**Product brief: six-rotor delivery drone**

**Who needs it and why**
- Health services must get small parcels of medicine to clinics that roads serve badly.
- The drone flies a planned route by itself, lands, lets go of the parcel and flies back. Nobody at the far end touches it.

**Volume**
- 20 a year.

**Payload and flight**
- Carries 2 kg, in goods of up to 240 × 145 × 75 mm.
- Hovers for 15 minutes with the full load on one 22.2 V battery pack, to suit the operator's chargers.
- Full thrust of at least 1.6 times the loaded weight.
- If one motor fails, enough lift remains to come down at full load.

**Size and mass**
- At most 10 kg with its battery and an empty parcel box.
- At most 1.6 m across with the propellers turning.
- Packs for transport into pieces of at most 700 mm in any direction. Hand tools are allowed.

**Landing**
- Lands on rough grass with the parcel at least 120 mm clear of level ground.
- Survives a hard landing at three times the loaded weight, shared by its landing gear.
- In flight, no landing gear hangs lower than the parcel, where branches and wires could catch it.

**Environment and handling**
- Outdoors, in light showers and on wet grass.
- One person changes the battery by hand, without tools.
- The motors stay blocked until a person at the aircraft releases them.

## Design

**1. What the brief asks of the structure**

I plan for 9.4 kg empty and 11.4 kg loaded, a weight of 112 N.
- Hover needs 18.6 N from each of six rotors. I size them for 33 N.
- A landing at three times the weight puts 336 N on the ground, 168 N on each of two legs.
- The goods and their box, 2.6 kg, put about 13 N on each of two hanging points. I design for 60 N, even if one point takes it all.

**2. Six rotors, not four or eight**

- Four rotors can't balance once one stops.
- Eight with the same 457 mm propellers and tip gaps need a circle of 626 mm radius, so 1.71 m over the tips. That is too wide.
- Six stand about 479 mm from the middle, with some 22 mm between discs and 1,414 mm overall.
- If one fails, the opposite one idles and four give 4 × 33 = 132 N, more than the weight. Yaw can't then be held independently, so the aircraft may turn as it descends. Each of the four must give 28 N at about 0.57 N m, more than the 0.45 N m it can keep up, so the time until they overheat has to be worked out.

**3. Motor and battery**

- At 18.6 N the disc needs about 127 W ideally, or 181 W at 70% efficiency. At 4,600 rpm that is 0.38 N m, against 0.45 N m lasting.
- At 33 N and 6,300 rpm it is about 0.65 N m, against 0.8 N m peak.
- A direct-drive 5008 outrunner does this without a gear, on its own two ball bearings. Each has a 40 A controller.
- The 22 Ah pack holds 488 Wh. Fifteen minutes at 1,390 W take 348 Wh, or 71%.
- The pack sits 9 mm ahead of the middle and the parcel 13 mm behind, so their moments nearly cancel.

**4. A hub of two plates**

Thrust acts 331 mm from each arm's hinge: 33 N × 331 mm = 10.9 N m. One thin plate would bend under it. Two 2 mm plates of 7075 aluminium, 40 mm apart, take it as about 260 N in their own planes. The gap also houses the controllers and power board, and the lower plate is the controllers' heat sink.

**5. Arms that fold down**

- Rigid arms break the 700 mm packing limit. Arms that pull off would need their motor wires unplugged each time, so I hinge them.
- Each arm is a 25 × 1 mm tube of 6061. At full thrust it sees 33 N × 286 mm / 435 mm³ = 22 MPa at the root sleeve and bends about 0.7 mm. A 16 × 1 mm tube would bend four times as much. The 23 mm bore also takes three motor wires.
- In flight, thrust presses the sleeve against a steel stop pin 29.5 mm above the hinge, with 370 N. The latch therefore carries no thrust. It only keeps the arm from drooping on the ground.

**6. Legs that lock without loading their motor**

- Fixed legs would hang 147 mm below the parcel in flight, so the legs swing up 70°, to just above level.
- A hard landing turns each hip with 168 N × 162 mm = 27 N m. A geared motor on the hinge would have to hold that.
- Instead, a screw drives a brass nut along slots in two fixed cheeks, and the nut swings two slotted levers. Its last 6 mm run into a level dwell. Landing load then passes through the nut's flats into the cheeks: 27 N m / 24 mm = 1,130 N, about 40 MPa on the flats.
- The strut sees about 56 MPa at its socket, or twice that if one leg lands first.
- Lifting the leg takes an estimated 23 N at the nut. A 50:1 gear motor would give 27 N lasting, which leaves little to spare, so I use 100:1: about 54 N lasting and 136 N peak. At 3.5 mm/s the 42 mm stroke takes 12 s. The thread needs grease.

**7. Parcel release**

- The box hangs on two lugs, each crossed by a 4 mm pin in a guide. One servo with a double horn draws both pins, so one end can't be released alone by command.
- Shut, the horn stands 5° past centre, and the guides carry the weight. Opening draws the pins 15.6 mm, clear of the lugs.
- A switch above each lug closes when that end is seated. The two are in series, so both ends must be in. With a switch at the rear alone, the aircraft could take off with the box hanging from the rear lug and drop it.
- After a release, the pair can't show that one lug has stuck. For that, each switch needs its own input on the service board.
- The box is a sleeve and a drawer of 1.5 mm PET sheet, since card would soften in a shower. It weighs about 420 cm³ × 1.38 g/cm³ = 580 g. Its two floors sag about 4 mm under the goods; at 0.8 mm they would sag some 24 mm.
- The drawer is about 269 × 162 × 84 mm inside.

**8. Shells and battery access**

A polycarbonate dome and an ASA fairing cover the hub. The fairing closes under each arm, so it must come off before folding. The pack slides in through a 116 × 78 mm nose window, and a hand-turned catch holds it.

**Making, at 20 a year**

No injection-moulding tools pay at this volume.
- Hub and motor plates: laser-cut, so each wants a flat outline with holes.
- Brackets, latches, cheeks, levers, ribs and blocks: milled aluminium, with cross holes drilled in jigs.
- Pins, bushes, spacers, posts, lead screws, nuts and sockets: turned. Sockets and sleeves are then milled.
- Tubes: sawn and drilled.
- Motor mounts, tees, shell brackets, clips and guides: nylon powder printing, which allows nut pockets, pegs and funnels in one piece.
- Tray, deck and carrier: routed phenolic laminate.
- Power and service boards: etched and soldered FR4.
- Dome and fairing: vacuum-formed and routed, so they need open, flared shapes.
- Release links and pads: cut from acetal and foam sheet.
- Box: cut PET sheet, folded hot, with a throw-away PET lug strip.

**Bought**

Motors, propellers, speed controllers, autopilot, radios, satellite receiver, battery, plugs, leg gear motors, servo, switches, ball plungers, rubber parts and fasteners.

**Wiring**

- Motor wires run inside the arms.
- The main leads run side by side in one braided sleeve, so that their fields largely cancel at the compass.
- The two battery plugs have opposite genders and can't be crossed at their sockets. They do fit each other and those of a second pack, which would cause a short, so they must never be joined: one keyed plug with both contacts female must replace the two. Whether it connects without a spark has to be tested.
- The lift circuit has no fuse, because a tripped fuse would drop the aircraft.
- A button on the lower plate blocks the motors until it is pressed.

**Assembly**

1. Fit brackets, spacers, rail hangers, power board and controllers to the lower plate.
2. Build the arms, pin them in and plug in their motors.
3. Close the hub with the upper plate; fit latches and shell brackets.
4. Bolt on the greased retracts, then the tray, rails and parcel carrier.
5. Fit the avionics deck and its leads.
6. Raise the fairing, push in the struts and screw down the dome.
7. Slide in the battery through the nose window, plug it in, check the motors' directions, then unplug it while you fit the propellers.
8. Push the box up with the release open, then shut it.

For service, the power board lifts out through a hatch in the upper plate once the deck is off. The legs' screws get new grease each time.

**Check against the brief**

| Target | Verdict |
|---|---|
| 2 kg and goods' size | Size met: drawer 269 × 162 × 84 mm; that the glued box and its lugs carry 2 kg isn't shown yet and needs a load test |
| 15 min hover | Met by calculation, using 71% of the pack; to be flown |
| Thrust 1.6 × weight | Met by calculation: 6 × 33 N / 112 N = 1.77; to be measured on a nearly empty pack |
| Descent after a motor failure | Lift met only briefly, 132 N against 112 N; if the motors overheat before it is down, they must be larger; control to be tested |
| 10 kg | Planned at 9.4 kg, which is too close to call before the first aircraft is weighed |
| 1.6 m across | Met: 1.41 m |
| Packed pieces 700 mm | Met: the hub is about 580 mm wide and 590 mm high with arms folded and propellers off |
| Parcel 120 mm clear | Met: 147 mm, less about 4 mm of sag under load |
| Landing at three times weight | Strut and nut met by calculation, even if one leg lands first: 112 MPa against some 240 MPa yield, and 80 MPa against 120 MPa for soft brass; whole leg to be tested |
| No gear below the parcel | Met with legs up; lifting them with the 100:1 motors is to be tested |
| Showers | Aircraft to be tested; the box is PET, which doesn't soften when wet |
| Battery by hand | Met: a catch and two plugs, which one keyed plug must replace |
| Motors blocked until released | Button and autopilot are wired for it; the block is to be tried with the propellers off |
| Flies, lands on rough grass and releases by itself | Autopilot, satellite receiver and release are in the model; to be proved in flight |

**Weak spots, of which I accept the first**

- Packing means removing the parcel, propellers, struts and fairing, with its six screws.
- The parcel falls 147 mm to the ground, and full-size goods leave under 9 mm of height for padding. This stays open: the health services must say whether their medicines stand it, or else the release must lower the box.
- Each leg has one motor and no backup. This one can't stay: a leg stuck up could tip the aircraft with its propellers turning. A landing with one leg stuck has to be worked out.

The model below still has loose plugs and a single input for both box switches. Both must be put right, the parcel's fall settled, and the stuck-leg landing and all that the table leaves open tested, before it is released.

design.py (build123d, millimetres) builds the pieces and their assembly, and ends with product, the parts list, where each made piece names the folder of its shop programs. Its other words: bodies: what moves as one, the first standing still; joins: how the copies of a body hold; joints: a tree, each at 0 in the pose drawn; stops: copies that meet at the end of a range; loops: pins that close a linkage; couples: gears, screws, belts and cables; followers: pushed along until they touch; order: each copy with the way it comes from, and how far; show: about six seconds of the product at work; carries: the load of its use; yearly: how many are made in a year; spec: the ratings, loads, sizes and flows of such a product; drives: what moves each axis; tools: tool points with their payload; balances: it walks, flies, swims or balances; harnesses: wires and cables with their ends, holds and runs, cut to length. Part 1 of 4:

FILE: design.py
"""Six-rotor parcel drone. X points forward between the orange arms; the skids stand on z = 0."""
import math
from functools import cache

from build123d import *


def sin(degrees):
    return math.sin(math.radians(degrees))


def cos(degrees):
    return math.cos(math.radians(degrees))


def tan(degrees):
    return math.tan(math.radians(degrees))


def polar(radius, degrees, across=0):
    return (radius * cos(degrees) - across * sin(degrees), radius * sin(degrees) + across * cos(degrees))


def four(x, y, centre=(0, 0)):
    return [(centre[0] + i * x, centre[1] + j * y) for i in SIDES for j in SIDES]


SIDES = (1, -1)
UP, DOWN, FORE, AFT, LEFT, RIGHT = (0, 0, 1), (0, 0, -1), (1, 0, 0), (-1, 0, 0), (0, 1, 0), (0, -1, 0)
STANDING = (Align.CENTER, Align.CENTER, Align.MIN)

# Fasteners and fits
M3, M3_CORE, M3_CLEAR, TAP_DEPTH, TAP_RUNOUT = 3, 2.5, 3.4, 7, 1.5
INSERT_D, INSERT_L, INSERT_HOLE, NUT_POCKET = 4, 6, 7.5, 5.8
PIN_D, PIN_PLAY, PIN_GROOVE_D, PIN_GROOVE_W, PIN_TIP = 4, 0.05, 3.2, 0.7, 1.4
DOWEL_SEAT = 3.98  # reamed for a pressed ISO 2338 m6 pin
LEAD_IN, SIDE_PLAY, CLAMP_GAP = 0.4, 0.1, 0.6

# Hub: two plates 40 apart
ARM_ANGLES = [30 + 60 * k for k in range(6)]
BAY_ANGLES = [60 * k for k in range(6)]
PLATE_T, SHELF_T, HUB_GAP, LOWER_Z = 2, 2, 40, 363
FLOOR_Z = LOWER_Z + PLATE_T
UPPER_Z = FLOOR_Z + HUB_GAP
ROOF_Z = UPPER_Z + PLATE_T
HUB_BAY_R, HUB_BAY_HALF, HUB_EAR, HUB_ARM_R, HUB_ARM_HALF, ROUTED_R = 150, 24, (158, 33), 162, 34, 2.5
SPACER_D, SPACER_TAP, RIM_SPACER_R = 6, 8, 142
CABLE_HOLE_D, CABLE_HOLES, GROMMET_D, GROMMET_BORE, GROMMET_LIP = 19, [(-37, s * 64) for s in SIDES], 24, 15, 1.5
HATCH_R, LEAD_TIE_X, LEAD_TIE_Y = 58, 74, 7
ARM_WINDOW = [(80, 9), (102, 15), (112, 10)]
VENT_WINDOW, VENT_D = [(103, 10), (112, 15), (123, 12)], 74
RIB_T, RIB_POST, RIB_BEAM = 6, 11, 9
BAY_WINDOW = [(96, 8), (116, 18), (126, 12)]
BUTTON_AT, BUTTON_D = (134, 32), 7

# Arm fold
DIHEDRAL, FOLD_R, FOLD_Z = 5, 154, 370
FRONT_FOLD, SIDE_FOLD, REAR_FOLD = 112.1, 81.6, 112.6  # with the fairing off an arm hangs plumb at 95; the two side arms lie on the retracts
STRUT_OFF, FAIRING_OFF, PARCEL_FALL = 360, 600, 650  # clear of the folding arms; after a landing the box falls only to the ground
SLEEVE_D, SLEEVE_L, SLEEVE_BORE, SLEEVE_WAY = 29, 50, 25.1, 22
BLOCK_T, BLOCK_W, BLOCK_TOP, BLOCK_BOTTOM, BLOCK_CHAMFER = 10, 30, 17, -20, 5
PIVOT_S, PIVOT_H, STOP_H = 5, -15.5, 14
TOOTH_W, TOOTH_H, TOOTH_ROOT_R, KEEPER_D, KEEPER_HOLE_D = 6, 25.5, 3.5, 2, 2.4
BRACKET_W, BRACKET_IN, BRACKET_OUT, BRIDGE_OUT, BRIDGE_T = 42, -26, 6, -13, 8
BRACKET_WINDOW, BRACKET_WINDOW_D = (-10, 19), 16
BRACKET_SCREW_Y, BRACKET_TOP_X, BRACKET_FOOT_X = 18, (-22, 3), (-22, -10)
LATCH_R, LATCH_T, LATCH_W, LATCH_NOSE, LATCH_TAIL, LATCH_SWING = 135, 9, 14, 25, 21, 50
LATCH_PLAN = [(-LATCH_TAIL, 4.5), (0, LATCH_W / 2), (LATCH_NOSE, 6)]
LATCH_PEG_R, LATCH_PEG_L, LATCH_PEG_OUT, LATCH_GROOVE_H = 10, 10, 1.7, 5
DETENT_R, DETENT_D, DETENT_L, DETENT_SEAT, DETENT_HOLE_D, BALL_D, BALL_STROKE = 16.5, 5, 6, 4.98, 2.5, 4, 0.8
BALL_SUNK = (BALL_D - math.sqrt(BALL_D**2 - DETENT_HOLE_D**2)) / 2
LATCH_BUSH_D, LATCH_BORE, LATCH_BUSH_SEAT = 7, 7.1, 2
LATCH_BUSH_DOWN = PLATE_T + LATCH_BUSH_SEAT
BUSH_D, BUSH_BORE, BUSH_FLANGE_T, WAVE_D, WAVE_T, WAVE_GAP = 5, 3.2, 0.8, 12, 0.2, 0.7

# Arm, along its tube from the motor's axis
TUBE_D, TUBE_WALL, ARM_TUBE_L, ARM_L, KEY_HOLE_AT, KEY_HOLE_D, PEG_D = 25, 1, 280, 336, 20, 4.4, 4
TUBE_END = BLOCK_T + ARM_TUBE_L - ARM_L
CLAMP_IN, CLAMP_OUT, CLAMP_W, CLAMP_H, CLAMP_CHAMFER, EAR_D, EAR_H = -82, -38, 32, 31, 7, 10, 7
CLAMP_SCREWS = four(16, 17.5, (-60, 0))
TRAY_PLAN = [(CLAMP_OUT + 0.3, 18), (-29, 24.5), (-6, 28), (14, 28), (33, 24.5), (42, 20), (48, 9)]
TRAY_LOW, TRAY_WAIST, TRAY_TOP, TRAY_WALL, NOSE_X, NOSE_TOP = -3, 2, 7, 2.5, 34, 14
PLATE_SCREWS, PLATE_NUT_Z = four(27, 19), 1.5
MOTOR_SCREWS = [polar(12.5, 45 + 90 * k) for k in range(4)]  # motor base: four M3 on a 25 circle
WIRE_WAY_W, WIRE_NOTCH_L, TIE_HOLES = 13, 22, [(-33, 10), (-33, -10)]
GUTTER, GUTTER_X, DRAIN_D = (5, 18, 2), -33, 4

# Motor and propeller
MOTOR_D, MOTOR_BASE_D, MOTOR_BASE_T, MOTOR_H, SHAFT_D = 56, 40, 5, 25, 4
STATOR_D, STATOR_Z, STATOR_T, STATOR_BORE, SLOTS, POLES, AIR_GAP = 50, 8, 8, 14, 18, 22, 0.3
BEARING_Z = (2, 13)
PROP_R, PROP_PITCH, PROP_HUB_D, PROP_HUB_T, PROP_SCREW_X = 228.5, 140, 22, 6, 6  # seat: 4 pilot, two M3 at 12
BLADE = [(9, 11, 5), (22, 20, 4.4), (42, 34, 3.8), (72, 42, 3.4), (112, 38, 3), (160, 29, 2.3), (205, 19, 1.6), (PROP_R, 7, 1)]  # radius, chord, thickness
AEROFOIL = [(-0.5, -0.2), (0.2, -0.3), (0.7, -0.9), (0.7, 0.9), (0, 0.7), (-0.5, 0)]  # control points, in chords and thicknesses
PROP_ANGLES = [90, 135, 70, 140, 5, 45]
PROP_CAP_D, PROP_CAP_T, PROP_CAP_EDGE = 24, 5, 2

# Legs, from the pivot: y outward
HIP_Y, HIP_Z, LEG_SPLAY, LEG_SWING = 128, 319, 28, 70
SKID_D, SKID_L, SKID_CAP_D, SKID_CAP_L, SKID_CAP_END = 16, 440, 28, 40, 6
LEG_L = (HIP_Z - SKID_CAP_D / 2) / cos(LEG_SPLAY)
STRUT_L, SOCKET_D, SOCKET_TOP, SOCKET_FLOOR, SOCKET_END = 318, 30, 14, 18, 46
COLLAR_D, COLLAR_T, PINCH_Y, PINCH_SEAT, PINCH_NOTCH, SLIT_W, SLIT_L = 39, 9, 15.8, 4, 6, 2, 20
TEE_D, TEE_H, TEE_SLEEVE_D, TEE_L, TEE_SCREW_X, TEE_SCREW_Z = 33, 50, 22, 54, 18.5, (13, 43)
TEE_FLOOR = LEG_L - SOCKET_FLOOR - STRUT_L
TEE_PIN_L, TEE_PIN_HOLE, BUFFER_D, BUFFER_L = 30, 4.1, 26, 12
# Retract
TONGUE_D, TONGUE_W, TONGUE_TOP, DOWEL_AT = 18, 12.2, 6, 8.5
LEVER_T, LEVER_LEAN, LEVER_HUB_R, LEVER_WALL, DOWEL_SLIP = 4, LEG_SWING / 2, 8, 3.5, 4.02
SCREW_H, LEAD_D, LEAD_PITCH, NUT_D = 26, 6, 1, 12
TRUNNION_D, TRUNNION_FLATS, CAM_D, CAM_L, SLOT_PLAY, SWING_PLAY, SLOT_R = 7, 6, 5.6, 5.5, 0.1, 0.6, 1.8
DWELL, OVERRUN = 6, 0.8  # with the leg down the nut runs on into a level dwell of the levers, which locks them against the cheeks
DWELL_MOUTH, LEVER_TAIL, DOWN_STOP_GAP = (4, 0.5), 5, 0.05
NUT_KNEE, NUT_UP = SCREW_H * tan(LEVER_LEAN), SCREW_H * tan(LEVER_LEAN - LEG_SWING)
NUT_DOWN = NUT_KNEE + DWELL
SLOT_IN, SLOT_OUT = NUT_UP - TRUNNION_D / 2 - OVERRUN, NUT_DOWN + TRUNNION_D / 2 + OVERRUN
RETRACT_W = TONGUE_W + 2 * LEVER_T + 2 * SIDE_PLAY
RETRACT_TOP = LOWER_Z - HIP_Z
CHEEK_T, WING_T, WING_L, WING_W, WING_SCREW_X, WING_Y = 4, 5, 13, 62, 27, (-47, 26.5)
THRUST_BLOCK_Y, THRUST_BLOCK_L, THRUST_BLOCK_H, THRUST_WALL, BLOCK_SCREW_Z, BLOCK_TAP, KEY_WAY_D = -48, 20, 26, 6, 9.5, 5, 4
PILOT_D, PILOT_L, PILOT_PLAY = 13, 1.5, 0.03
CHEEK_SCREWS, CHEEK_DOWELS = ([(y, SCREW_H + s * t * BLOCK_SCREW_Z) for y, t in zip((-32, -38), SIDES)] for s in SIDES)
CHEEK_DOWEL_D, CHEEK_DOWEL_L, CHEEK_DOWEL_SEAT, CHEEK_DOWEL_SLIP = 3, 28, 2.98, 3.02
THRUST_BUSH_D, THRUST_FLANGE_D, THRUST_FLANGE_T, BUSH_PRESS, CENTRE_D = 8, 10, 1, 0.03, 2
THRUST_FACE_Y = THRUST_BLOCK_Y + THRUST_BLOCK_L - THRUST_WALL - THRUST_FLANGE_T
LEAD_HUB_L, LEAD_BORE_L, LEAD_END_Y, SET_SCREW_AT = 9.5, 6, 31, 6.5
GEAR_SCREW_X, GEAR_SHAFT_D, GEAR_WALL = 4.5, 3, 2  # N20 face: two M1.6 at 9
MOTOR_BLOCK_Y = THRUST_BLOCK_Y - GEAR_WALL
LOCK_SWITCH, LOCK_SWITCH_Z, LOCK_SCREW_D, LOCK_HOLE_Y, LOCK_HOLE_Z, LOCK_PLUNGER_D, LOCK_STROKE = (6.5, 13, 6.5), 30.5, 2, 3.25, 4.5, 2.4, 0.8  # ultra-miniature switch: holes at 6.5
WING_SCREWS = [p for y in WING_Y for p in four(WING_SCREW_X, HIP_Y + y)]

# Dome and fairing, each from its own lowest level
DOME_Z, DOME_R, DOME_H, CROWN_R, BRIM_SLOPE, BRIM_BLEND, DOME_WALL = 410, 214, 61, 326, 16, 40, 1.3
FAIRING_Z, FAIRING_H, FAIRING_R, FAIRING_WALL, FAIRING_BLEND = 255, 150, 216, 1.9, 8
FLARE = [(135, 0), (165, 92), (211, FAIRING_H)]
TROUGH_R, TROUGH_Z, TROUGH_SLOPE, TROUGH_LEAN = 16, 136, 20, 15
NOSE_WINDOW_W, NOSE_WINDOW_Z, NOSE_WINDOW_R = 116, (21, 99), 6.5  # corner radius
LEG_WINDOW_W, LEG_WINDOW_Z, LEG_WINDOW_R = 44, (9, 101), 8
FLOOR_OPENING_R = 119
DOME_SCREW_R, FAIRING_SCREW_Z, SHELL_BRACKET_W, SHELL_FOOT_T, SHELL_HOLE_D = 188, 134, 12, 8, 4
ANTENNA_AT, ANTENNA_L, ANTENNA_D, ANTENNA_NUT_T, ANTENNA_HOLE = (58, 48), 127, 11, 1.6, 6.5  # hole for a 1/4-36 SMA bulkhead

# Battery on its rails
RAIL_D, RAIL_L, RAIL_Y, RAIL_Z, RING_D, CLIP_W = 10, 190, 35, 355.5, 14, 10
HANGER_X, HANGER_SCREW_Y = 84, 10
BATTERY, BATTERY_X, BATTERY_Z = (206, 91, 61), 9, 281  # the bay takes packs up to 67 high
BATTERY_NOSE, BATTERY_TAIL = (BATTERY_X + s * BATTERY[0] / 2 for s in SIDES)
TRAY_Z = BATTERY_Z - SHELF_T
TRAY_W, CLIP_X, CLIP_Y, CLIP_PINCH_Y, CLIP_SEAT = 114, 62, 51, -10, 1.5
CLIP_FIN, PACK_HEAD = (14, 10), (6, 72, 26)
HOLD_DOWN, HOLD_DOWN_X, BATTERY_PAD = (50, 24, 15), 64, (50, 14, 5)
STOP, STOP_PAD_GAP, STOP_SETTING = (4, 80, 20), 3.6, 4
STOP_X = BATTERY_TAIL - STOP_PAD_GAP
STOP_SCREWS = [(STOP_X - 7, s * 25) for s in SIDES]
BEAM, RAMP_L, RAMP_DROP, RAMP_Y, RAMP_SIDE_H = (12, TRAY_W, 9), 8, 5.5, 29, 12
CATCH_Z, CATCH_SWING, CATCH_TAIL, CATCH_PEG_L, CATCH_DETENT = 272.5, 90, 14, 2.5, polar(10, -70)
BEAM_SCREWS = [(BATTERY_NOSE - BEAM[0] / 2, s * CLIP_Y) for s in SIDES]
PLUG_X, PLUG_D, PLUG_PITCH, PLUG_L, PLUG_NOSE_D, PLUG_NOSE_L, PLUG_PIN_D, PLUG_PIN_L = 130, 12.5, 15, 16, 10, 12, 7, 10  # AS150: 7 mm contacts
HOLDER, HOLDER_SCREWS = (17, 47, 12), [(PLUG_X, s * 19) for s in SIDES]
SOCKET_TAIL_Z = FLOOR_Z + HOLDER[2]
PLUG_TAIL_Z = SOCKET_TAIL_Z - 2 * PLUG_L - PLUG_NOSE_L
PACK_LEAD_Y = (-22, -14)

# Parcel box: a PET sleeve with a drawer, hung on a folded strip
BOX, BOX_X, BOX_Z, SHEET_T, GLUE_LINE = (272, 172, 92), -13, 147, 1.5, 0.1
LOCK_SLIT, LOCK_SLIT_IN, LOCK_SLIT_Z = (5.5, 38), 11, 65
DRAWER, DRAWER_RIM, DRAWER_TAB = (BOX[0], BOX[1] - 2 * SHEET_T - 0.6, 85), 38, 27
LOCK_TAB, LOCK_TAB_H = [(4.7, 30), (5, 0)], 35
BOX_TOP = BOX_Z + BOX[2]
# Parcel release, from the middle of the box on the carrier plate
CARRIER_Z, CARRIER_T, CARRIER_R, CARRIER_W = 241, 3, 116, 156
CARRIER_TOP = CARRIER_Z + CARRIER_T
POST_D, POST_STUD, TOMMY_D, TOMMY_AT, CARRIER_POSTS = 8, 8, 3, 20, four(60, 62)
POST_L = LOWER_Z - CARRIER_TOP
LUG_X, LUG_T, LUG_W, LUG_FOOT_W, LUG_FOOT_R, LUG_EYE, LUG_TIP = 86, 2, 24, 60, 6, 6, 9
LUG_SLOT, LUG_FLARE, ROOF_SLIT = (3.5, 25), 4, (2 * LUG_T + 0.6, LUG_W + 0.6)
HORN_R, HORN_Z, HORN_T, HORN_SHUT, HORN_SWING, LINK_L, LINK_W, LINK_T = 15, 6, 3, -5, 85, 35, 9, 2
EYE_X = HORN_R * cos(HORN_SHUT) + math.sqrt(LINK_L**2 - (HORN_R * sin(HORN_SHUT)) ** 2)
SLIDER, SLIDER_Z, SLIDER_EYE, SLIDER_STEP, SLIDER_DRILL, SLIDER_PLAY = (19.5, 12, 10), 1, 4, 5.5, 3.8, 0.2
RELEASE_PIN_L, POINT_L, POINT_D = 42, 3.5, 1.2
RELEASE_Z = HORN_Z - 0.15 - LINK_T / 2  # the pins lie in the plane of their links
LUG_Z = BOX_TOP - 2 * SHEET_T - GLUE_LINE - LUG_T
LUG_H = CARRIER_TOP + RELEASE_Z - (LUG_EYE - PIN_D) / 2 + LUG_TIP - LUG_Z
GUIDE_IN, GUIDE_OUT, GUIDE_W, GUIDE_H, GUIDE_BORE, GUIDE_SCREWS = -20, 9, 40, 15, 4.3, [(-14, 12), (-14, -12)]
GUIDE_MOUTH, GUIDE_RAIL = (15, 37), (24, 4, 11)
SERVO, SERVO_Y, SERVO_Z, SERVO_FLANGE_T = (20, 40, 25.5), -10, 10, 2.5
SERVO_SCREWS = four(5, 24, (0, SERVO_Y))  # standard servo: holes at 48 x 10
SERVO_BRIDGE, SERVO_BRIDGE_Y, SERVO_DECK_T, SERVO_FOOT = (28, 84, 16), -10, 6, 8
SERVO_FEET = four(10, (SERVO_BRIDGE[1] - SERVO_FOOT) / 2, (0, SERVO_BRIDGE_Y))
SWITCH, SWITCH_HOLE_X, SWITCH_HOLE_Z, SWITCH_WALL = (20, 6.4, 10), 4.75, 7, 8  # subminiature switch: holes at 9.5
PLUNGER_L, PLUNGER_OUT = 7, 1.5
BOX_PAD, BOX_PAD_Y = (7, 7, 3), 66

# Electrics
BOARD_T, BOARD_POST_D, BOARD_POST_L = 1.6, 7, 5
POWER_BOARD_R, POWER_BOARD_HOLES = 54, [polar(46, a) for a in (60, 120, 240, 300)]
POWER_BOARD_Z = FLOOR_Z + BOARD_POST_L
PACK_VOLTS, HOVER_AMPS = 22.2, 10.2  # each motor, with the full load
PACK_PADS, OUTLET_R, OUTLET_ANGLES, THROTTLE_Y, THROTTLE_AT, FEED_X = [(22, -5), (22, 5)], 40, [a - 30 for a in BAY_ANGLES], 13, (0, 28), -40
ESC, ESC_R, TIE_W, TIE_T, TIE_HOLE_D = (26, 54, 11), 106, 2.5, 1, 3.4
HEAT_PAD = (22, 50, 0.5)
DECK_POST_L, DECK_POSTS = 11, four(47, 47)
DECK_Z = ROOF_Z + DECK_POST_L
DECK_TOP = DECK_Z + SHELF_T
DECK_PLAN = [(-116, 44), (-64, 44), (-54, 54), (22, 54), (34, 76), (84, 76), (106, 38)]
DECK_WAYS = [(0, 39), (-50, 0), (54, 18)]
DECK_TIES = [(-72, s * 39) for s in SIDES]
SERVICE_BOARD, SERVICE_X = (56, 84), -87
SERVICE_HOLES = four(24, 38)
SERVICE_ROW_X, SERVICE_ROW_Y, RETRACT_SOCKET_X, SERVO_SOCKET_X, SWITCH_SOCKET_X = 23, 16, -10, 5, 15
SERVICE_Z = DECK_TOP + BOARD_POST_L
CONTROLLER, CONTROLLER_PAD, CONTROLLER_PADS = (82, 50, 15.5), (18, 14, 3), four(29, 16)
CONTROLLER_Z = DECK_TOP + CONTROLLER_PAD[2]
SOCKET_Z = 9
CONTROLLER_SOCKETS = {"power": ((-41, 15), AFT, 6), "aux": ((-41, -15), AFT, 5), "motors": ((0, 25), LEFT, 7), "gps": ((-4, -25), RIGHT, 6),
                      "rc": ((41, -17), FORE, 3), "telemetry": ((41, -2), FORE, 4), "switch": ((41, 15), FORE, 2)}
STAND_X, STAND_H, STAND_W, STAND_Y, STAND_LEG = -30, 30, 14, 32, 8
GPS_D, GPS_H = 50, 13
RADIO, RADIO_AT, RECEIVER, RECEIVER_AT = (30, 57, 13), (89, -6), (44, 24, 13), (60, -63)

# Frames
ARMS = [Rot(0, 0, a) for a in ARM_ANGLES]
BAYS = [Rot(0, 0, a) for a in BAY_ANGLES]
BRACKET = Pos(FOLD_R, 0, FLOOR_Z)
ROOT = Pos(FOLD_R, 0, FOLD_Z) * Rot(0, -DIHEDRAL, 0) * Pos(-PIVOT_S, 0, -PIVOT_H)
STOP_AT = (BRACKET.inverse() * ROOT * Pos(-PIN_D / 2, 0, STOP_H)).position
LATCH = Pos(LATCH_R, 0, ROOF_Z)
CATCH = Plane((BATTERY_NOSE, 0, CATCH_Z), x_dir=UP, z_dir=FORE).location
LATCHES = [*[arm * LATCH for arm in ARMS], CATCH]
DETENTS = [*[arm * LATCH * Pos(-DETENT_R, 0, 0) for arm in ARMS], CATCH * Pos(*CATCH_DETENT)]
TIP = ROOT * Pos(ARM_L, 0, 0)
MOTOR = TIP * Pos(0, 0, TRAY_TOP + PLATE_T)
ROTORS = [arm * MOTOR * Rot(0, 0, blade - a) for arm, a, blade in zip(ARMS, ARM_ANGLES, PROP_ANGLES)]
HALVES = [Rot(0, 0, 0), Rot(0, 0, 180)]
HIPS = [half * Pos(0, HIP_Y, HIP_Z) for half in HALVES]
LEGS = [hip * Rot(LEG_SPLAY, 0, 0) for hip in HIPS]
FEET = [leg * Pos(0, 0, -LEG_L) for leg in LEGS]
LOCK_SWITCHES = [Pos(0, s * (HIP_Y + NUT_DOWN), HIP_Z + LOCK_SWITCH_Z) * Pos(-(RETRACT_W + LOCK_SWITCH[0]) / 2 - CHEEK_T, 0, 0) for s in SIDES]
HANGERS = [half * Pos(s * HANGER_X, RAIL_Y, RAIL_Z) for half in HALVES for s in SIDES]
CLIPS = [half * Pos(s * CLIP_X, RAIL_Y, RAIL_Z) for half in HALVES for s in SIDES]
RELEASE = Pos(BOX_X, 0, CARRIER_TOP)
BOLTS = [RELEASE * half for half in HALVES]
BOX_SWITCHES = [bolt * Pos(LUG_X, 0, GUIDE_H) * Rot(0, 0, -90) for bolt in BOLTS]
CROWN_CENTRE = Vector(0, 0, DOME_H - CROWN_R)
ANTENNA_WAY = Vector(*ANTENNA_AT, math.sqrt(CROWN_R**2 - math.hypot(*ANTENNA_AT) ** 2)).normalized()
ANTENNA_SEAT = CROWN_CENTRE + ANTENNA_WAY * CROWN_R
BRIM_WAY = Vector(sin(BRIM_SLOPE), 0, cos(BRIM_SLOPE))
DOME_SEAT = Vector(DOME_SCREW_R, 0, (DOME_R - DOME_SCREW_R) * tan(BRIM_SLOPE))
FLARE_ARC = Edge.make_three_point_arc(*FLARE)
FLARE_RISE = (FLARE_ARC.arc_center.Y - FAIRING_SCREW_Z) / FLARE_ARC.radius
FLARE_WAY = Vector(math.sqrt(1 - FLARE_RISE**2), 0, FLARE_RISE)
FAIRING_SEAT = Vector(FLARE_ARC.arc_center.X, 0, FLARE_ARC.arc_center.Y) - FLARE_WAY * FLARE_ARC.radius
DOME_PAD = DOME_SEAT - BRIM_WAY * DOME_WALL + (0, 0, DOME_Z - ROOF_Z)
FAIRING_PAD = FAIRING_SEAT - FLARE_WAY * FAIRING_WALL + (0, 0, FAIRING_Z - ROOF_Z)


# Features


def on(at, way=UP):
    return Plane(at, z_dir=way).location


def rod(at, way, d, length, mode=Mode.ADD):
    with Locations(on(at, way)):
        Cylinder(d / 2, length, align=STANDING, mode=mode)


def hole(at, way, d, depth):
    rod(at, way, d, depth, Mode.SUBTRACT)


def tapped(at, way, depth=TAP_DEPTH, runout=TAP_RUNOUT):
    hole(at, way, M3, depth)
    hole(at, way, M3_CORE, depth + runout)


def lead_in(at, way, d, size=LEAD_IN):
    with Locations(on(at, way)):
        Cone(d / 2 + size, d / 2 - size, 2 * size, align=STANDING, mode=Mode.SUBTRACT)


def block(at, size, mode=Mode.ADD):
    with Locations(at):
        Box(*size, align=STANDING, mode=mode)


def circles(points, d, mode=Mode.SUBTRACT):
    with Locations(*points):
        Circle(d / 2, mode=mode)


def hexagon(across_flats, place=Location()):
    with BuildSketch(place) as sketch:
        RegularPolygon(across_flats / 2, 6, major_radius=False)
    return sketch.sketch


def symmetric(half, radius, inset=0, z=0):
    """An outline that is symmetric about X, from its stations (x, half width)."""
    with BuildSketch(Plane.XY.offset(z)) as sketch:
        Polygon(*[(x, -y) for x, y in half], *half[::-1], align=None)
        if inset:
            offset(amount=-inset, kind=Kind.INTERSECTION)
        fillet(sketch.vertices(), radius)
    return sketch.sketch


def turned(profile):
    """A solid of revolution about Z from its half section (radius, z)."""
    with BuildPart() as part:
        with BuildSketch(Plane.XZ):
            Polygon(*profile, align=None)
        revolve(axis=Axis.Z)
    return part.part


def tube(d, bore, length):
    with BuildPart() as part:
        Cylinder(d / 2, length, align=STANDING)
        hole((0, 0, 0), UP, bore, length)
    return part.part


def pad(size, radius):
    with BuildPart() as part:
        with BuildSketch():
            RectangleRounded(*size[:2], radius)
        extrude(amount=size[2])
    return part.part


def strip(thick, start, way, run):
    """The section of a strip that is folded with an inner radius of its thickness. start: its middle; run: (flat length, then angle to the left)."""
    with BuildSketch() as section:
        with BuildLine():
            ends = []
            for side in SIDES:
                ahead = Vector(way)
                first = here = Vector(start) + Vector(-ahead.Y, ahead.X) * side * thick / 2
                for length, angle in run:
                    edge = Line(here, here + ahead * length)
                    if angle:
                        edge = JernArc(edge @ 1, ahead, thick * (1 if side * angle > 0 else 2), angle)
                    here, ahead = edge @ 1, edge % 1
                ends.append((first, here))
            for pair in zip(*ends):
                Line(*pair)
        make_face()
    return section.sketch


# Skin


@cache
def dome_body(inset, reach):
    """All that lies under the dome's outer face, or under a face inset from it."""
    edge = (DOME_R - reach) * tan(BRIM_SLOPE) - inset / cos(BRIM_SLOPE)
    brim = (DOME_SEAT - CROWN_CENTRE).dot(BRIM_WAY)
    crease = BRIM_SLOPE + math.degrees(math.acos((brim + BRIM_BLEND) / (CROWN_R + BRIM_BLEND)))
    with BuildPart() as part:
        with BuildSketch(Plane.XZ):
            with BuildLine():
                crown = JernArc((0, DOME_H - inset), (1, 0), CROWN_R - inset, -crease)
                blend = JernArc(crown @ 1, crown % 1, BRIM_BLEND + inset, crease - BRIM_SLOPE)
                Polyline(blend @ 1, (reach, edge), (reach, edge - 5), (0, edge - 5), crown @ 0)
            make_face()
        revolve(axis=Axis.Z)
    return part.part


def make_dome():
    with BuildPart() as part:
        add(dome_body(0, DOME_R))
        add(dome_body(DOME_WALL, DOME_R + 10), mode=Mode.SUBTRACT)
        hole(ANTENNA_SEAT + ANTENNA_WAY, -ANTENNA_WAY, ANTENNA_HOLE, 5)
        with PolarLocations(0, 6):
            hole(DOME_SEAT + BRIM_WAY, -BRIM_WAY, SHELL_HOLE_D, 5)
    return part.part


def trough(inset):
    radius = TROUGH_R + FAIRING_WALL - inset
    deep, high = radius / sin(TROUGH_LEAN), 45
    half = (deep + high) * tan(TROUGH_LEAN)
    with BuildPart() as part:
        with BuildSketch(Pos(FAIRING_R, 0, TROUGH_Z) * Rot(0, -TROUGH_SLOPE, 0) * Plane.YZ.location) as vee:
            Polygon((0, -deep), (half, high), (-half, high), align=None)
            fillet(vee.vertices().sort_by(Axis.Y)[0], radius)
        extrude(amount=120, both=True)
        split(bisect_by=Plane.XY.offset(FAIRING_H + inset + 5), keep=Keep.BOTTOM)
    return part.part


@cache
def fairing_body(inset, reach=360):
    """The flared bowl with its six troughs and its untrimmed flange, solid."""
    lip, spout = FAIRING_H + inset, trough(inset)
    with BuildPart() as part:
        with BuildSketch(Plane.XZ) as section:
            with Locations((0, inset)):
                Rectangle(reach, FAIRING_H, align=Align.MIN)
            with Locations(FLARE_ARC.arc_center):
                Circle(FLARE_ARC.radius + inset, mode=Mode.SUBTRACT)
            with Locations((0, lip)):
                Rectangle(reach, 10, align=Align.MIN)
            fillet(section.vertices().group_by(Axis.Y)[0].sort_by(Axis.X)[-1], FAIRING_BLEND - inset)
            fillet(section.vertices().group_by(Axis.Y)[-2].sort_by(Axis.X)[0], FAIRING_BLEND + 2 + inset)
        revolve(axis=Axis.Z)
        with PolarLocations(0, 6, ARM_ANGLES[0]):
            add(spout)
        fillet(part.edges(Select.NEW), FAIRING_BLEND + inset)
    return part.part


def nose_window():
    low, high = NOSE_WINDOW_Z
    with BuildSketch() as sketch:
        with Locations((0, (low + high) / 2)):
            RectangleRounded(NOSE_WINDOW_W, high - low, NOSE_WINDOW_R)
    return sketch.sketch


def leg_window():
    low, high = LEG_WINDOW_Z
    with BuildSketch() as sketch:
        with Locations((0, (low + high) / 2)):
            Rectangle(LEG_WINDOW_W, high - low)
        fillet(sketch.vertices().group_by(Axis.Y)[0], LEG_WINDOW_W / 2 - 1)
        fillet(sketch.vertices().group_by(Axis.Y)[-1], LEG_WINDOW_R)
    return sketch.sketch


def make_fairing():
    with BuildPart() as part:
        add(fairing_body(0))
        Cylinder(FAIRING_R, FAIRING_H + 5, align=STANDING, mode=Mode.INTERSECT)
        add(fairing_body(FAIRING_WALL), mode=Mode.SUBTRACT)
        extrude(Plane.YZ * nose_window(), FAIRING_R, mode=Mode.SUBTRACT)
        extrude(Plane.XZ * leg_window(), FAIRING_R, both=True, mode=Mode.SUBTRACT)
        hole((0, 0, 0), UP, 2 * FLOOR_OPENING_R, 5)
        with PolarLocations(0, 6):
            hole(FAIRING_SEAT + FLARE_WAY, -FLARE_WAY, SHELL_HOLE_D, 5)
    return part.part


def make_shell_bracket():
    """Reaches from the upper plate's edge to the dome above and the fairing below"""

    def seat(centre, way):
        return [(centre.X + s * 6 * way.Z, centre.Z - s * 6 * way.X) for s in SIDES]

    heel, lip = RIM_SPACER_R - 7, HUB_BAY_R + 0.2
    with BuildPart() as part:
        with BuildSketch(Plane.XZ):
            Polygon((heel, 0), (lip, 0), (lip, -6), (172, -6), (180, -12), *seat(FAIRING_PAD, FLARE_WAY), *seat(DOME_PAD, BRIM_WAY), (172, SHELL_FOOT_T), (heel, SHELL_FOOT_T), align=None)
        revolve(axis=Axis.Z)
        block((DOME_R, 0, -HUB_GAP), (DOME_R, SHELL_BRACKET_W, 2 * HUB_GAP), Mode.INTERSECT)
        hole((RIM_SPACER_R, 0, 0), UP, M3_CLEAR, SHELL_FOOT_T)
        for centre, way in ((DOME_PAD, BRIM_WAY), (FAIRING_PAD, FLARE_WAY)):
            hole(centre + way, -way, INSERT_D, INSERT_HOLE + 1)
    return part.part


def make_antenna():
    """A whip with a knuckle, set upright."""
    knuckle = ANTENNA_WAY * 14
    with BuildPart() as part:
        rod((0, 0, 0), ANTENNA_WAY, ANTENNA_D - 1, 14)
        with Locations(knuckle):
            Sphere(ANTENNA_D / 2 + 0.3)
            Cylinder(ANTENNA_D / 2, 45, align=STANDING)
        with Locations(knuckle + (0, 0, 45)):
            Cone(ANTENNA_D / 2, 2.5, ANTENNA_L - 59, align=STANDING)
        fillet(part.edges().sort_by(Axis.Z)[-1], 2)
        hole((0, 0, 0), ANTENNA_WAY, 6.35, 8)
    return part.part


def make_bulkhead():
    with BuildPart() as part:
        extrude(hexagon(8), -2.5)
        rod((0, 0, -7), UP, 6.35, 15)
    return part.part


def make_bulkhead_nut():
    with BuildPart() as part:
        extrude(hexagon(8), ANTENNA_NUT_T)
        hole((0, 0, 0), UP, 6.35, ANTENNA_NUT_T)
    return part.part


# Hub


def hub_outline(notch_r, notch_w):
    corners = []
    for a in BAY_ANGLES:
        corners += [polar(HUB_EAR[0], a, -HUB_EAR[1]), polar(HUB_BAY_R, a, -HUB_BAY_HALF), polar(HUB_BAY_R, a, HUB_BAY_HALF), polar(HUB_EAR[0], a, HUB_EAR[1])]
        corners += [polar(r, a + 30, y) for r, y in ((HUB_ARM_R, -HUB_ARM_HALF), (HUB_ARM_R, -notch_w / 2), (notch_r, -notch_w / 2), (notch_r, notch_w / 2), (HUB_ARM_R, notch_w / 2), (HUB_ARM_R, HUB_ARM_HALF))]
    with BuildSketch() as sketch:
        Polygon(*corners, align=None)
        fillet(sketch.vertices(), ROUTED_R)
        circles([polar(RIM_SPACER_R, a) for a in BAY_ANGLES] + WING_SCREWS + CARRIER_POSTS, M3_CLEAR)
        circles(CABLE_HOLES, CABLE_HOLE_D)
    return sketch.sketch


def bracket_holes(stations):
    return [(x, s * BRACKET_SCREW_Y) for x in stations for s in SIDES]


def make_lower_plate():
    """It is also the heat sink of the speed controllers; air from the fairing's openings rises through its vents."""
    vent = symmetric(VENT_WINDOW, 5)
    with BuildPart() as part:
        with BuildSketch():
            add(hub_outline(FOLD_R - 6, BLOCK_W + 0.8))
            with PolarLocations(FOLD_R, 6, ARM_ANGLES[0]):
                circles(bracket_holes(BRACKET_FOOT_X), M3_CLEAR)
            with PolarLocations(ESC_R, 6):
                circles([(s * (ESC[0] + TIE_T) / 2, 0) for s in SIDES], TIE_HOLE_D)
            circles(POWER_BOARD_HOLES + HOLDER_SCREWS + [p for s in SIDES for p in four(HANGER_X, RAIL_Y + s * HANGER_SCREW_Y)], M3_CLEAR)
            circles([BUTTON_AT], BUTTON_D + 0.2)
            Circle(VENT_D / 2, mode=Mode.SUBTRACT)
            with PolarLocations(0, 6, ARM_ANGLES[0]):
                add(vent, mode=Mode.SUBTRACT)
            with Locations((PLUG_X, 0)):
                SlotCenterToCenter(PLUG_PITCH, PLUG_D + 1, rotation=90, mode=Mode.SUBTRACT)
        extrude(amount=PLATE_T)
    return part.part


def peg_slot(start, end):
    """The way of a latch's peg between two angles of the latch; its ends are the latch's stops."""
    play = 0.3
    shy = math.degrees(play / LATCH_PEG_R)
    with BuildSketch() as sketch:
        SlotArc(Edge.make_circle(LATCH_PEG_R, start_angle=180 + start + shy, end_angle=180 + end - shy), PIN_D + 2 * play)
    return sketch.sketch


def make_upper_plate():
    """The power board lifts out through its hatch."""
    slot = peg_slot(0, LATCH_SWING)
    with BuildPart() as part:
        with BuildSketch():
            add(hub_outline(FOLD_R - 10, TOOTH_W + 2))
            Circle(HATCH_R, mode=Mode.SUBTRACT)
            with PolarLocations(FOLD_R, 6, ARM_ANGLES[0]):
                circles(bracket_holes(BRACKET_TOP_X), M3_CLEAR)
            with PolarLocations(LATCH_R, 6, ARM_ANGLES[0]):
                Circle(LATCH_BUSH_D / 2 + 0.3, mode=Mode.SUBTRACT)
                add(slot, mode=Mode.SUBTRACT)
                circles([(-DETENT_R, 0)], DETENT_HOLE_D)
            for window, first in ((symmetric(ARM_WINDOW, 5), ARM_ANGLES[0]), (symmetric(BAY_WINDOW, 4), 0)):
                with PolarLocations(0, 6, first):
                    add(window, mode=Mode.SUBTRACT)
            circles(DECK_POSTS, M3_CLEAR)
            circles([(LEAD_TIE_X, s * LEAD_TIE_Y) for s in SIDES], TIE_HOLE_D)
        extrude(amount=PLATE_T)
    return part.part


def grommet(panel):
    bore, groove, rim = GROMMET_BORE / 2, CABLE_HOLE_D / 2, GROMMET_D / 2
    return turned([(bore, -GROMMET_LIP), (rim - 1, -GROMMET_LIP), (rim, 0), (groove, 0), (groove, panel), (rim, panel), (rim - 1, panel + GROMMET_LIP), (bore, panel + GROMMET_LIP)])


def make_spacer():
    with BuildPart() as part:
        Cylinder(SPACER_D / 2, HUB_GAP, align=STANDING)
        chamfer(part.edges().filter_by(GeomType.CIRCLE), LEAD_IN)
        tapped((0, 0, 0), UP, SPACER_TAP)
        tapped((0, 0, HUB_GAP), DOWN, SPACER_TAP)
    return part.part


def make_hub_rib():
    """It stands over a retract's cheek and leads the leg's moment into both plates. Lies flat: x outward from the hip, y up."""
    span = WING_Y[1] - WING_Y[0]
    with BuildPart() as part:
        with BuildSketch():
            with Locations((sum(WING_Y) / 2, 0)):
                Rectangle(span + RIB_POST, HUB_GAP, align=(Align.CENTER, Align.MIN))
                RectangleRounded(span - RIB_POST, 2 * (HUB_GAP - RIB_BEAM), 10, mode=Mode.SUBTRACT)
        extrude(amount=RIB_T)
        for x in WING_Y:
            tapped((x, 0, RIB_T / 2), LEFT)
            tapped((x, HUB_GAP, RIB_T / 2), RIGHT)
    return part.part


def make_deck_post():
    return tube(SPACER_D, M3, DECK_POST_L)


def make_board_post():
    return tube(BOARD_POST_D, M3_CLEAR, BOARD_POST_L)


# Arm fold


def bracket_portal():
    with BuildSketch() as portal:
        Rectangle(BRACKET_W, HUB_GAP, align=(Align.CENTER, Align.MIN))
        Rectangle(BLOCK_W + 2 * SIDE_PLAY, HUB_GAP - BRIDGE_T, align=(Align.CENTER, Align.MIN), mode=Mode.SUBTRACT)
        fillet(portal.vertices().group_by(Axis.Y)[1], 6.5)
    return portal.sketch


def make_arm_bracket():
    gap = BLOCK_W + 2 * SIDE_PLAY
    with BuildPart() as part:
        extrude(Plane.YZ.offset(BRACKET_IN) * bracket_portal(), BRACKET_OUT - BRACKET_IN)
        block(((BRIDGE_OUT + BRACKET_OUT) / 2, 0, 0), (BRACKET_OUT - BRIDGE_OUT, gap, HUB_GAP), Mode.SUBTRACT)
        for (x, z), d in (((0, FOLD_Z - FLOOR_Z), PIN_D), ((STOP_AT.X, STOP_AT.Z), DOWEL_SEAT), (BRACKET_WINDOW, BRACKET_WINDOW_D)):
            hole((x, BRACKET_W / 2, z), RIGHT, d, BRACKET_W)
            lead_in((x, BRACKET_W / 2, z), RIGHT, d)
        for x, y in bracket_holes(BRACKET_FOOT_X):
            tapped((x, y, 0), UP)
        for x, y in bracket_holes(BRACKET_TOP_X):
            tapped((x, y, HUB_GAP), DOWN)
        hole((LATCH_R - FOLD_R, 0, HUB_GAP), DOWN, M3, BRIDGE_T)
        hole((LATCH_R - FOLD_R, 0, HUB_GAP), DOWN, LATCH_BORE, LATCH_BUSH_SEAT)
    return part.part


def sleeve_block():
    with BuildSketch() as sketch:
        with Locations((0, BLOCK_BOTTOM)):
            Rectangle(BLOCK_W, BLOCK_TOP - BLOCK_BOTTOM, align=(Align.CENTER, Align.MIN))
        chamfer(sketch.vertices().group_by(Axis.Y)[-1], BLOCK_CHAMFER)
        Rectangle(TOOTH_W, TOOTH_H, align=(Align.CENTER, Align.MIN))
        roots = [v for v in sketch.vertices().group_by(Axis.Y)[-2] if abs(v.X) < TOOTH_W]
        fillet([v for v in sketch.vertices() if v not in roots], 2)
        fillet([v for v in sketch.vertices() if abs(v.X) < TOOTH_W and abs(v.Y - BLOCK_TOP) < 0.1], TOOTH_ROOT_R)
    return sketch.sketch


def make_root_sleeve():
    with BuildPart() as part:
        extrude(Plane.YZ * sleeve_block(), BLOCK_T)
        rod((BLOCK_T, 0, 0), FORE, SLEEVE_D, SLEEVE_L - BLOCK_T)
        hole((0, 0, 0), FORE, SLEEVE_WAY, BLOCK_T)
        hole((BLOCK_T, 0, 0), FORE, SLEEVE_BORE, SLEEVE_L)
        lead_in((SLEEVE_L, 0, 0), AFT, SLEEVE_BORE)
        hole((PIVOT_S, BLOCK_W / 2, PIVOT_H), RIGHT, PIN_D, BLOCK_W)
        hole((BLOCK_T + KEY_HOLE_AT, 0, 0), UP, KEEPER_D, SLEEVE_D)
    return part.part


def hinge_pin(grip):
    """Hardened and ground, with an E-clip groove at each end; its middle is the origin."""
    r, groove = (PIN_D - PIN_PLAY) / 2, grip / 2 + SIDE_PLAY
    end = groove + PIN_GROOVE_W + PIN_TIP
    half = [(r, groove), (PIN_GROOVE_D / 2, groove), (PIN_GROOVE_D / 2, groove + PIN_GROOVE_W), (r, groove + PIN_GROOVE_W), (r, end - LEAD_IN), (r - LEAD_IN, end), (0, end)]
    return turned([(x, -z) for x, z in half[::-1]] + half)


def make_arm_pin():
    return hinge_pin(BRACKET_W)


def latch_groove():
    """Its outer wall is an arc about the pivot that runs out in two lead-ins."""
    tooth = FOLD_R - LATCH_R - (ROOF_Z - FOLD_Z) * tan(DIHEDRAL) + (BLOCK_T - PIVOT_S) / cos(DIHEDRAL)
    hook, flare, half = math.hypot(tooth, TOOTH_W / 2), 8, LATCH_W
    apex = hook / cos(flare)
    with BuildSketch() as sketch:
        Polygon((LATCH_W / 2, -half), (apex - half * tan(flare), -half), (apex, 0), (apex - half * tan(flare), half), (LATCH_W / 2, half), align=None)
        fillet([v for v in sketch.vertices() if abs(v.Y) > 1], 4.5)
        fillet(sketch.vertices().sort_by(Axis.X)[-1], hook)
    return sketch.sketch


def latch_blank():
    with BuildPart() as part:
        with BuildSketch():
            add(symmetric(LATCH_PLAN, 3))
            Circle(LATCH_BORE / 2, mode=Mode.SUBTRACT)
            circles([(-LATCH_PEG_R, 0)], DOWEL_SEAT)
            circles([(-DETENT_R, 0)], DETENT_SEAT)
        extrude(amount=LATCH_T)
    return part.part


def make_latch():
    """Its groove swings over the sleeve's tooth, and a ball plunger in its tail clicks into the upper plate."""
    with BuildPart() as part:
        add(latch_blank())
        extrude(latch_groove(), LATCH_GROOVE_H, dir=UP, mode=Mode.SUBTRACT)
    return part.part


def make_detent():
    with BuildPart() as part:
        Cylinder(DETENT_D / 2, DETENT_L, align=STANDING)
        chamfer(part.edges().sort_by(Axis.Z)[-1], LEAD_IN)
        hole((0, 0, 0), UP, BALL_D + 0.1, DETENT_L - 1)
    return part.part


def make_detent_ball():
    with BuildPart() as part:
        Sphere(BALL_D / 2)
    return part.part


def pivot_bush(d, length, flange_d):
    return turned([(BUSH_BORE / 2, 0), (d / 2 - 0.3, 0), (d / 2, 0.3), (d / 2, length), (flange_d / 2, length), (flange_d / 2, length + BUSH_FLANGE_T), (BUSH_BORE / 2, length + BUSH_FLANGE_T)])


def make_wave_washer():
    """As it sits, pressed down to the gap over the latch."""
    with BuildPart() as part:
        with BuildSketch(Plane.XZ):
            with BuildLine():
                under, over = [ThreePointArc((-WAVE_D / 2, z), (0, z + WAVE_GAP - WAVE_T), (WAVE_D / 2, z)) for z in (0, WAVE_T)]
                for end in (0, 1):
                    Line(under @ end, over @ end)
            make_face()
        extrude(amount=WAVE_D, both=True)
        add(tube(WAVE_D - 0.2, LATCH_BUSH_D + 0.3, 2 * WAVE_GAP), mode=Mode.INTERSECT)
    return part.part


def make_latch_bush():
    return pivot_bush(LATCH_BUSH_D, LATCH_BUSH_DOWN + LATCH_T + WAVE_GAP, WAVE_D)


# Arm


def make_arm_tube():
    with BuildPart() as part:
        rod((0, 0, 0), FORE, TUBE_D, ARM_TUBE_L)
        hole((0, 0, 0), FORE, TUBE_D - 2 * TUBE_WALL, ARM_TUBE_L)
        for x, d in ((KEY_HOLE_AT, KEEPER_HOLE_D), (ARM_TUBE_L - KEY_HOLE_AT, KEY_HOLE_D)):
            hole((x, 0, 0), UP, d, TUBE_D)
    return part.part


def octagon(x, width, height, corner):
    with BuildSketch(Plane.YZ.offset(x)) as sketch:
        Rectangle(width, height)
        chamfer(sketch.vertices(), corner)
    return sketch.sketch


def clamp_half(side, nose):
    """The upper (1) or lower (-1) half of the faceted tube clamp; nose: its last sections (x, width, height, corner)."""
    full = (CLAMP_W, CLAMP_H, CLAMP_CHAMFER)
    sections = [octagon(*s) for s in [(CLAMP_IN, CLAMP_W - 3, CLAMP_H - 3, CLAMP_CHAMFER), (CLAMP_IN + 3, *full), *nose]]
    way = (0, 0, side)
    with BuildPart() as part:
        loft(sections, ruled=True)
        for x, y in CLAMP_SCREWS:
            rod((x, y, 0), way, EAR_D, EAR_H)
            hole((x, y, 0), way, M3_CLEAR, EAR_H)
            hole((x, y, side * EAR_H), way, 7.4, CLAMP_H)
        split(bisect_by=Plane((0, 0, side * CLAMP_GAP / 2), z_dir=way))
        hole((CLAMP_IN, 0, 0), FORE, TUBE_D, TUBE_END - CLAMP_IN + 0.5)
        hole((TUBE_END, 0, 0), FORE, TUBE_D - 5, 4)
    return part.part


def make_motor_mount():
    keel = clamp_half(-1, [(CLAMP_OUT - 2, CLAMP_W, CLAMP_H, CLAMP_CHAMFER), (CLAMP_OUT + 8, CLAMP_W - 6, 9, 3), (CLAMP_OUT + 22, CLAMP_W - 10, 5, 1)])
    hull = [symmetric(TRAY_PLAN, 3, inset, z) for inset, z in ((2, TRAY_LOW), (0, TRAY_WAIST), (0, NOSE_TOP - 4), (3, NOSE_TOP))]
    room = symmetric([(CLAMP_OUT + 3, 15), (-27, 21), (-6, 24.5), (14, 24.5), (NOSE_X - 3, 21)], 3, z=TRAY_LOW + TRAY_WALL)
    with BuildPart() as part:
        loft(hull, ruled=True)
        block((NOSE_X - 50, 0, TRAY_TOP), (100, 100, NOSE_TOP), Mode.SUBTRACT)
        add(keel)
        extrude(room, NOSE_TOP, mode=Mode.SUBTRACT)
        block((CLAMP_OUT, 0, TRAY_LOW + TRAY_WALL), (12, WIRE_WAY_W, NOSE_TOP), Mode.SUBTRACT)
        for x, y in PLATE_SCREWS:
            rod((x, y, TRAY_LOW), UP, EAR_D - 1, TRAY_TOP - TRAY_LOW)
            hole((x, y, TRAY_LOW), UP, M3_CLEAR, NOSE_TOP)
            extrude(hexagon(NUT_POCKET, Pos(x, y, TRAY_LOW)), PLATE_NUT_Z - TRAY_LOW, both=True, mode=Mode.SUBTRACT)
        for x, y in CLAMP_SCREWS:
            extrude(hexagon(NUT_POCKET, Pos(x, y, -EAR_H)), 2, mode=Mode.SUBTRACT)
        block((GUTTER_X, 0, TRAY_LOW + TRAY_WALL - GUTTER[2]), GUTTER, Mode.SUBTRACT)  # catches rain at the low end, ahead of the tube
        for x in (0, GUTTER_X):
            hole((x, 0, 0), DOWN, DRAIN_D, CLAMP_H)  # rain drains
    return part.part


def make_mount_cap():
    with BuildPart() as part:
        add(clamp_half(1, [(CLAMP_OUT - 5, CLAMP_W, CLAMP_H, CLAMP_CHAMFER), (CLAMP_OUT, CLAMP_W - 6, CLAMP_H - 6, CLAMP_CHAMFER - 2)]))
        block((CLAMP_OUT, 0, 0), (12, WIRE_WAY_W, TRAY_TOP + PLATE_T), Mode.SUBTRACT)
        rod((TUBE_END - KEY_HOLE_AT, 0, TUBE_D / 2 - 1.5), UP, PEG_D, 3)  # peg that keeps the motor upright
    return part.part


def make_motor_plate():
    with BuildPart() as part:
        with BuildSketch() as plan:
            add(symmetric(TRAY_PLAN[:-2], 3))
            circles(PLATE_SCREWS + MOTOR_SCREWS + TIE_HOLES, M3_CLEAR)
            Circle(5, mode=Mode.SUBTRACT)
            with Locations((CLAMP_OUT, 0)):
                RectangleRounded(2 * WIRE_NOTCH_L, WIRE_WAY_W - 1, ROUTED_R, mode=Mode.SUBTRACT)
        extrude(amount=PLATE_T)
    return part.part


def make_motor_base():
    top = BEARING_Z[1] + 4
    with BuildPart() as part:
        Cylinder(MOTOR_BASE_D / 2, MOTOR_BASE_T, align=STANDING)
        rod((0, 0, 0), UP, STATOR_BORE + 2, STATOR_Z)
        rod((0, 0, 0), UP, STATOR_BORE, top)
        hole((0, 0, 0), UP, 7.8, top)
        hole((0, 0, 0), UP, 9, BEARING_Z[0] + 4)
        hole((0, 0, top), DOWN, 9, 4)
        for x, y in MOTOR_SCREWS:
            hole((x, y, 0), UP, M3, MOTOR_BASE_T)
    return part.part


def make_motor_stator():
    with BuildPart() as part:
        with BuildSketch(Plane.XY.offset(STATOR_Z)):
            Circle(14)
            with PolarLocations(19, SLOTS):
                Rectangle(12, 2.4)
            with PolarLocations(STATOR_D / 2, SLOTS):
                Rectangle(3, 6.8)
            Circle(STATOR_D / 2, mode=Mode.INTERSECT)
            Circle(STATOR_BORE / 2, mode=Mode.SUBTRACT)
        extrude(amount=STATOR_T)
        with PolarLocations(19.5, SLOTS):
            block((0, 0, STATOR_Z - 2), (8, 5, STATOR_T + 4))
    return part.part


def make_magnet_ring():
    with BuildPart() as part:
        with BuildSketch(Plane.XY.offset(STATOR_Z)):
            with PolarLocations(STATOR_D / 2 + AIR_GAP + 1, POLES):
                Rectangle(2, 5.5)
        extrude(amount=STATOR_T)
        with Locations((0, 0, STATOR_Z - 2)):
            add(tube(MOTOR_D, MOTOR_D - 2.4, STATOR_T + 5))
    return part.part

def make_motor_bell():
    rim, hub, r = STATOR_Z + STATOR_T + 3, PROP_HUB_D / 2 - 1, SHAFT_D / 2
    with BuildPart() as part:
        add(turned([(0, 0.4), (r, 0.4), (r, 1.35), (1.6, 1.35), (1.6, 2), (r, 2), (r, rim - 2), (2.7, rim - 2), (2.7, rim), (MOTOR_D / 2, rim), (MOTOR_D / 2, rim + 1),
                    (MOTOR_D / 2 - 2, rim + 2), (hub, MOTOR_H - 2), (hub, MOTOR_H), (r, MOTOR_H), (r, MOTOR_H + 9), (0, MOTOR_H + 9)]))
        with BuildSketch(Plane.XY.offset(rim)):
            vent = symmetric([(12, 4), (22, 10.5), (24.5, 4)], 1.5)
            with PolarLocations(0, 6):
                add(vent)
        extrude(amount=6, mode=Mode.SUBTRACT)
        for s in SIDES:
            hole((s * PROP_SCREW_X, 0, MOTOR_H), DOWN, M3, MOTOR_H - rim)
    return part.part


@cache
def make_propeller_ccw():
    """18 x 5.5 inch; it lifts when it turns anticlockwise seen from above."""
    sections = []
    for radius, chord, thick in BLADE:
        twist = min(math.degrees(math.atan(PROP_PITCH / (2 * math.pi * radius))), 0.7 * (radius - BLADE[0][0]))
        with BuildSketch(Pos(radius, 0, PROP_HUB_T / 2) * Rot(twist, 0, 0) * Plane.YZ.location) as section:
            with BuildLine():
                skin = Bezier([(x * chord, y * thick) for x, y in AEROFOIL])
                Line(skin @ 1, skin @ 0)
            make_face()
        sections.append(section.sketch)
    with BuildPart() as blade:
        loft(sections)
    with BuildPart() as part:
        Cylinder(PROP_HUB_D / 2, PROP_HUB_T, align=STANDING, rotation=(0, 0, 90))
        with PolarLocations(0, 2):
            add(blade.part)
        hole((0, 0, 0), UP, SHAFT_D + 0.05, PROP_HUB_T)
        for s in SIDES:
            hole((s * PROP_SCREW_X, 0, 0), UP, 3.1, PROP_HUB_T)
    return part.part


def make_propeller_cw():
    with BuildPart() as part:
        mirror(make_propeller_ccw(), Plane.XZ)
    return part.part


def make_propeller_cap():
    with BuildPart() as part:
        Cylinder(PROP_CAP_D / 2, PROP_CAP_T, align=STANDING)
        chamfer(part.edges().sort_by(Axis.Z)[-1], PROP_CAP_EDGE)
        hole((0, 0, 0), UP, SHAFT_D + 0.2, PROP_CAP_T)
        for s in SIDES:
            hole((s * PROP_SCREW_X, 0, 0), UP, M3_CLEAR, PROP_CAP_T)
    return part.part


# Legs


def nut_slot(start):
    """The level way of a trunnion's flats, from start to the outer end."""
    with Locations(((start + SLOT_OUT) / 2, SCREW_H)):
        RectangleRounded(SLOT_OUT - start, TRUNNION_FLATS + SLOT_PLAY, SLOT_R, mode=Mode.SUBTRACT)


def make_retract_cheek():
    """Lies on its inner face: x outward, y up. Its two wings are bolted under the hub."""
    inner, outer, low = WING_Y[0] - WING_L / 2, WING_Y[1] + WING_L / 2, SCREW_H - THRUST_BLOCK_H / 2 - 1
    with BuildPart() as part:
        with BuildSketch() as side:
            Polygon((inner, RETRACT_TOP), (inner, 32), (-42, low), (-24, low), (7, -15), (11, 14.5), (outer, 17.5), (outer, RETRACT_TOP), align=None)
            fillet([v for v in side.vertices() if 0 < v.Y < RETRACT_TOP - 1], 4.5)
            fillet(side.vertices().sort_by(Axis.Y)[0], LEVER_HUB_R)
            nut_slot(SLOT_IN)
            Circle(PIN_D / 2, mode=Mode.SUBTRACT)
            circles(CHEEK_SCREWS, M3_CLEAR)
            circles(CHEEK_DOWELS, CHEEK_DOWEL_SLIP)
            circles([(NUT_DOWN + s * LOCK_HOLE_Y, LOCK_SWITCH_Z + LOCK_HOLE_Z) for s in SIDES], LOCK_SCREW_D)
        extrude(amount=CHEEK_T)
        for x in WING_Y:
            block((x, RETRACT_TOP - WING_T / 2, 0), (WING_L, WING_T, (WING_W - RETRACT_W) / 2))
            hole((x, RETRACT_TOP, WING_SCREW_X - RETRACT_W / 2), RIGHT, M3_CLEAR, WING_T)
        lead_in((0, 0, 0), UP, PIN_D)
    return part.part


def make_mirrored_cheek():
    with BuildPart() as part:
        mirror(make_retract_cheek(), Plane.YZ)
    return part.part


def make_motor_block():
    """Its pilot centres the gear motor in the thrust block; z runs along the screw."""
    with BuildPart() as part:
        add(pad((RETRACT_W - 1, THRUST_BLOCK_H, GEAR_WALL), 2))
        rod((0, 0, GEAR_WALL), UP, PILOT_D - PILOT_PLAY, PILOT_L)
        for x, y, d in [(0, 0, 4.1), *[(s * GEAR_SCREW_X, 0, 1.8) for s in SIDES], *[(0, s * BLOCK_SCREW_Z, M3_CLEAR) for s in SIDES]]:
            hole((x, y, 0), UP, d, GEAR_WALL + PILOT_L)
    return part.part


def make_thrust_block():
    """The seats of motor block and bush lie in line; two dowels set it to the cheeks. Its origin is the hip."""
    side = RETRACT_W / 2
    with BuildPart() as part:
        block((0, THRUST_BLOCK_Y + THRUST_BLOCK_L / 2, SCREW_H - THRUST_BLOCK_H / 2), (RETRACT_W, THRUST_BLOCK_L, THRUST_BLOCK_H))
        hole((0, THRUST_BLOCK_Y, SCREW_H), LEFT, THRUST_BUSH_D, THRUST_BLOCK_L)
        hole((0, THRUST_BLOCK_Y, SCREW_H), LEFT, PILOT_D, THRUST_BLOCK_L - THRUST_WALL)
        lead_in((0, THRUST_BLOCK_Y, SCREW_H), LEFT, PILOT_D)
        hole((side, THRUST_FACE_Y - SET_SCREW_AT, SCREW_H), AFT, KEY_WAY_D, RETRACT_W)  # for the set screw's key
        for y, z in CHEEK_DOWELS:
            hole((side, y, z), AFT, CHEEK_DOWEL_SEAT, RETRACT_W)
        for s in SIDES:
            tapped((0, THRUST_BLOCK_Y, SCREW_H + s * BLOCK_SCREW_Z), LEFT, BLOCK_TAP)
            for y, z in CHEEK_SCREWS:
                tapped((s * side, y, z), (-s, 0, 0))
    return part.part


def make_thrust_bush():
    r, top = (THRUST_BUSH_D + BUSH_PRESS) / 2, THRUST_WALL + THRUST_FLANGE_T
    return turned([((LEAD_D + PIN_PLAY) / 2, 0), (r - 0.3, 0), (r, 0.3), (r, THRUST_WALL), (THRUST_FLANGE_D / 2, THRUST_WALL), (THRUST_FLANGE_D / 2, top), ((LEAD_D + PIN_PLAY) / 2, top)])


def lead_screw_stations():
    """From under the hub: the clip groove's two sides and the thread's free end."""
    journal = THRUST_WALL + THRUST_FLANGE_T + SIDE_PLAY
    return -journal, -journal - 0.8, THRUST_FACE_Y - LEAD_END_Y
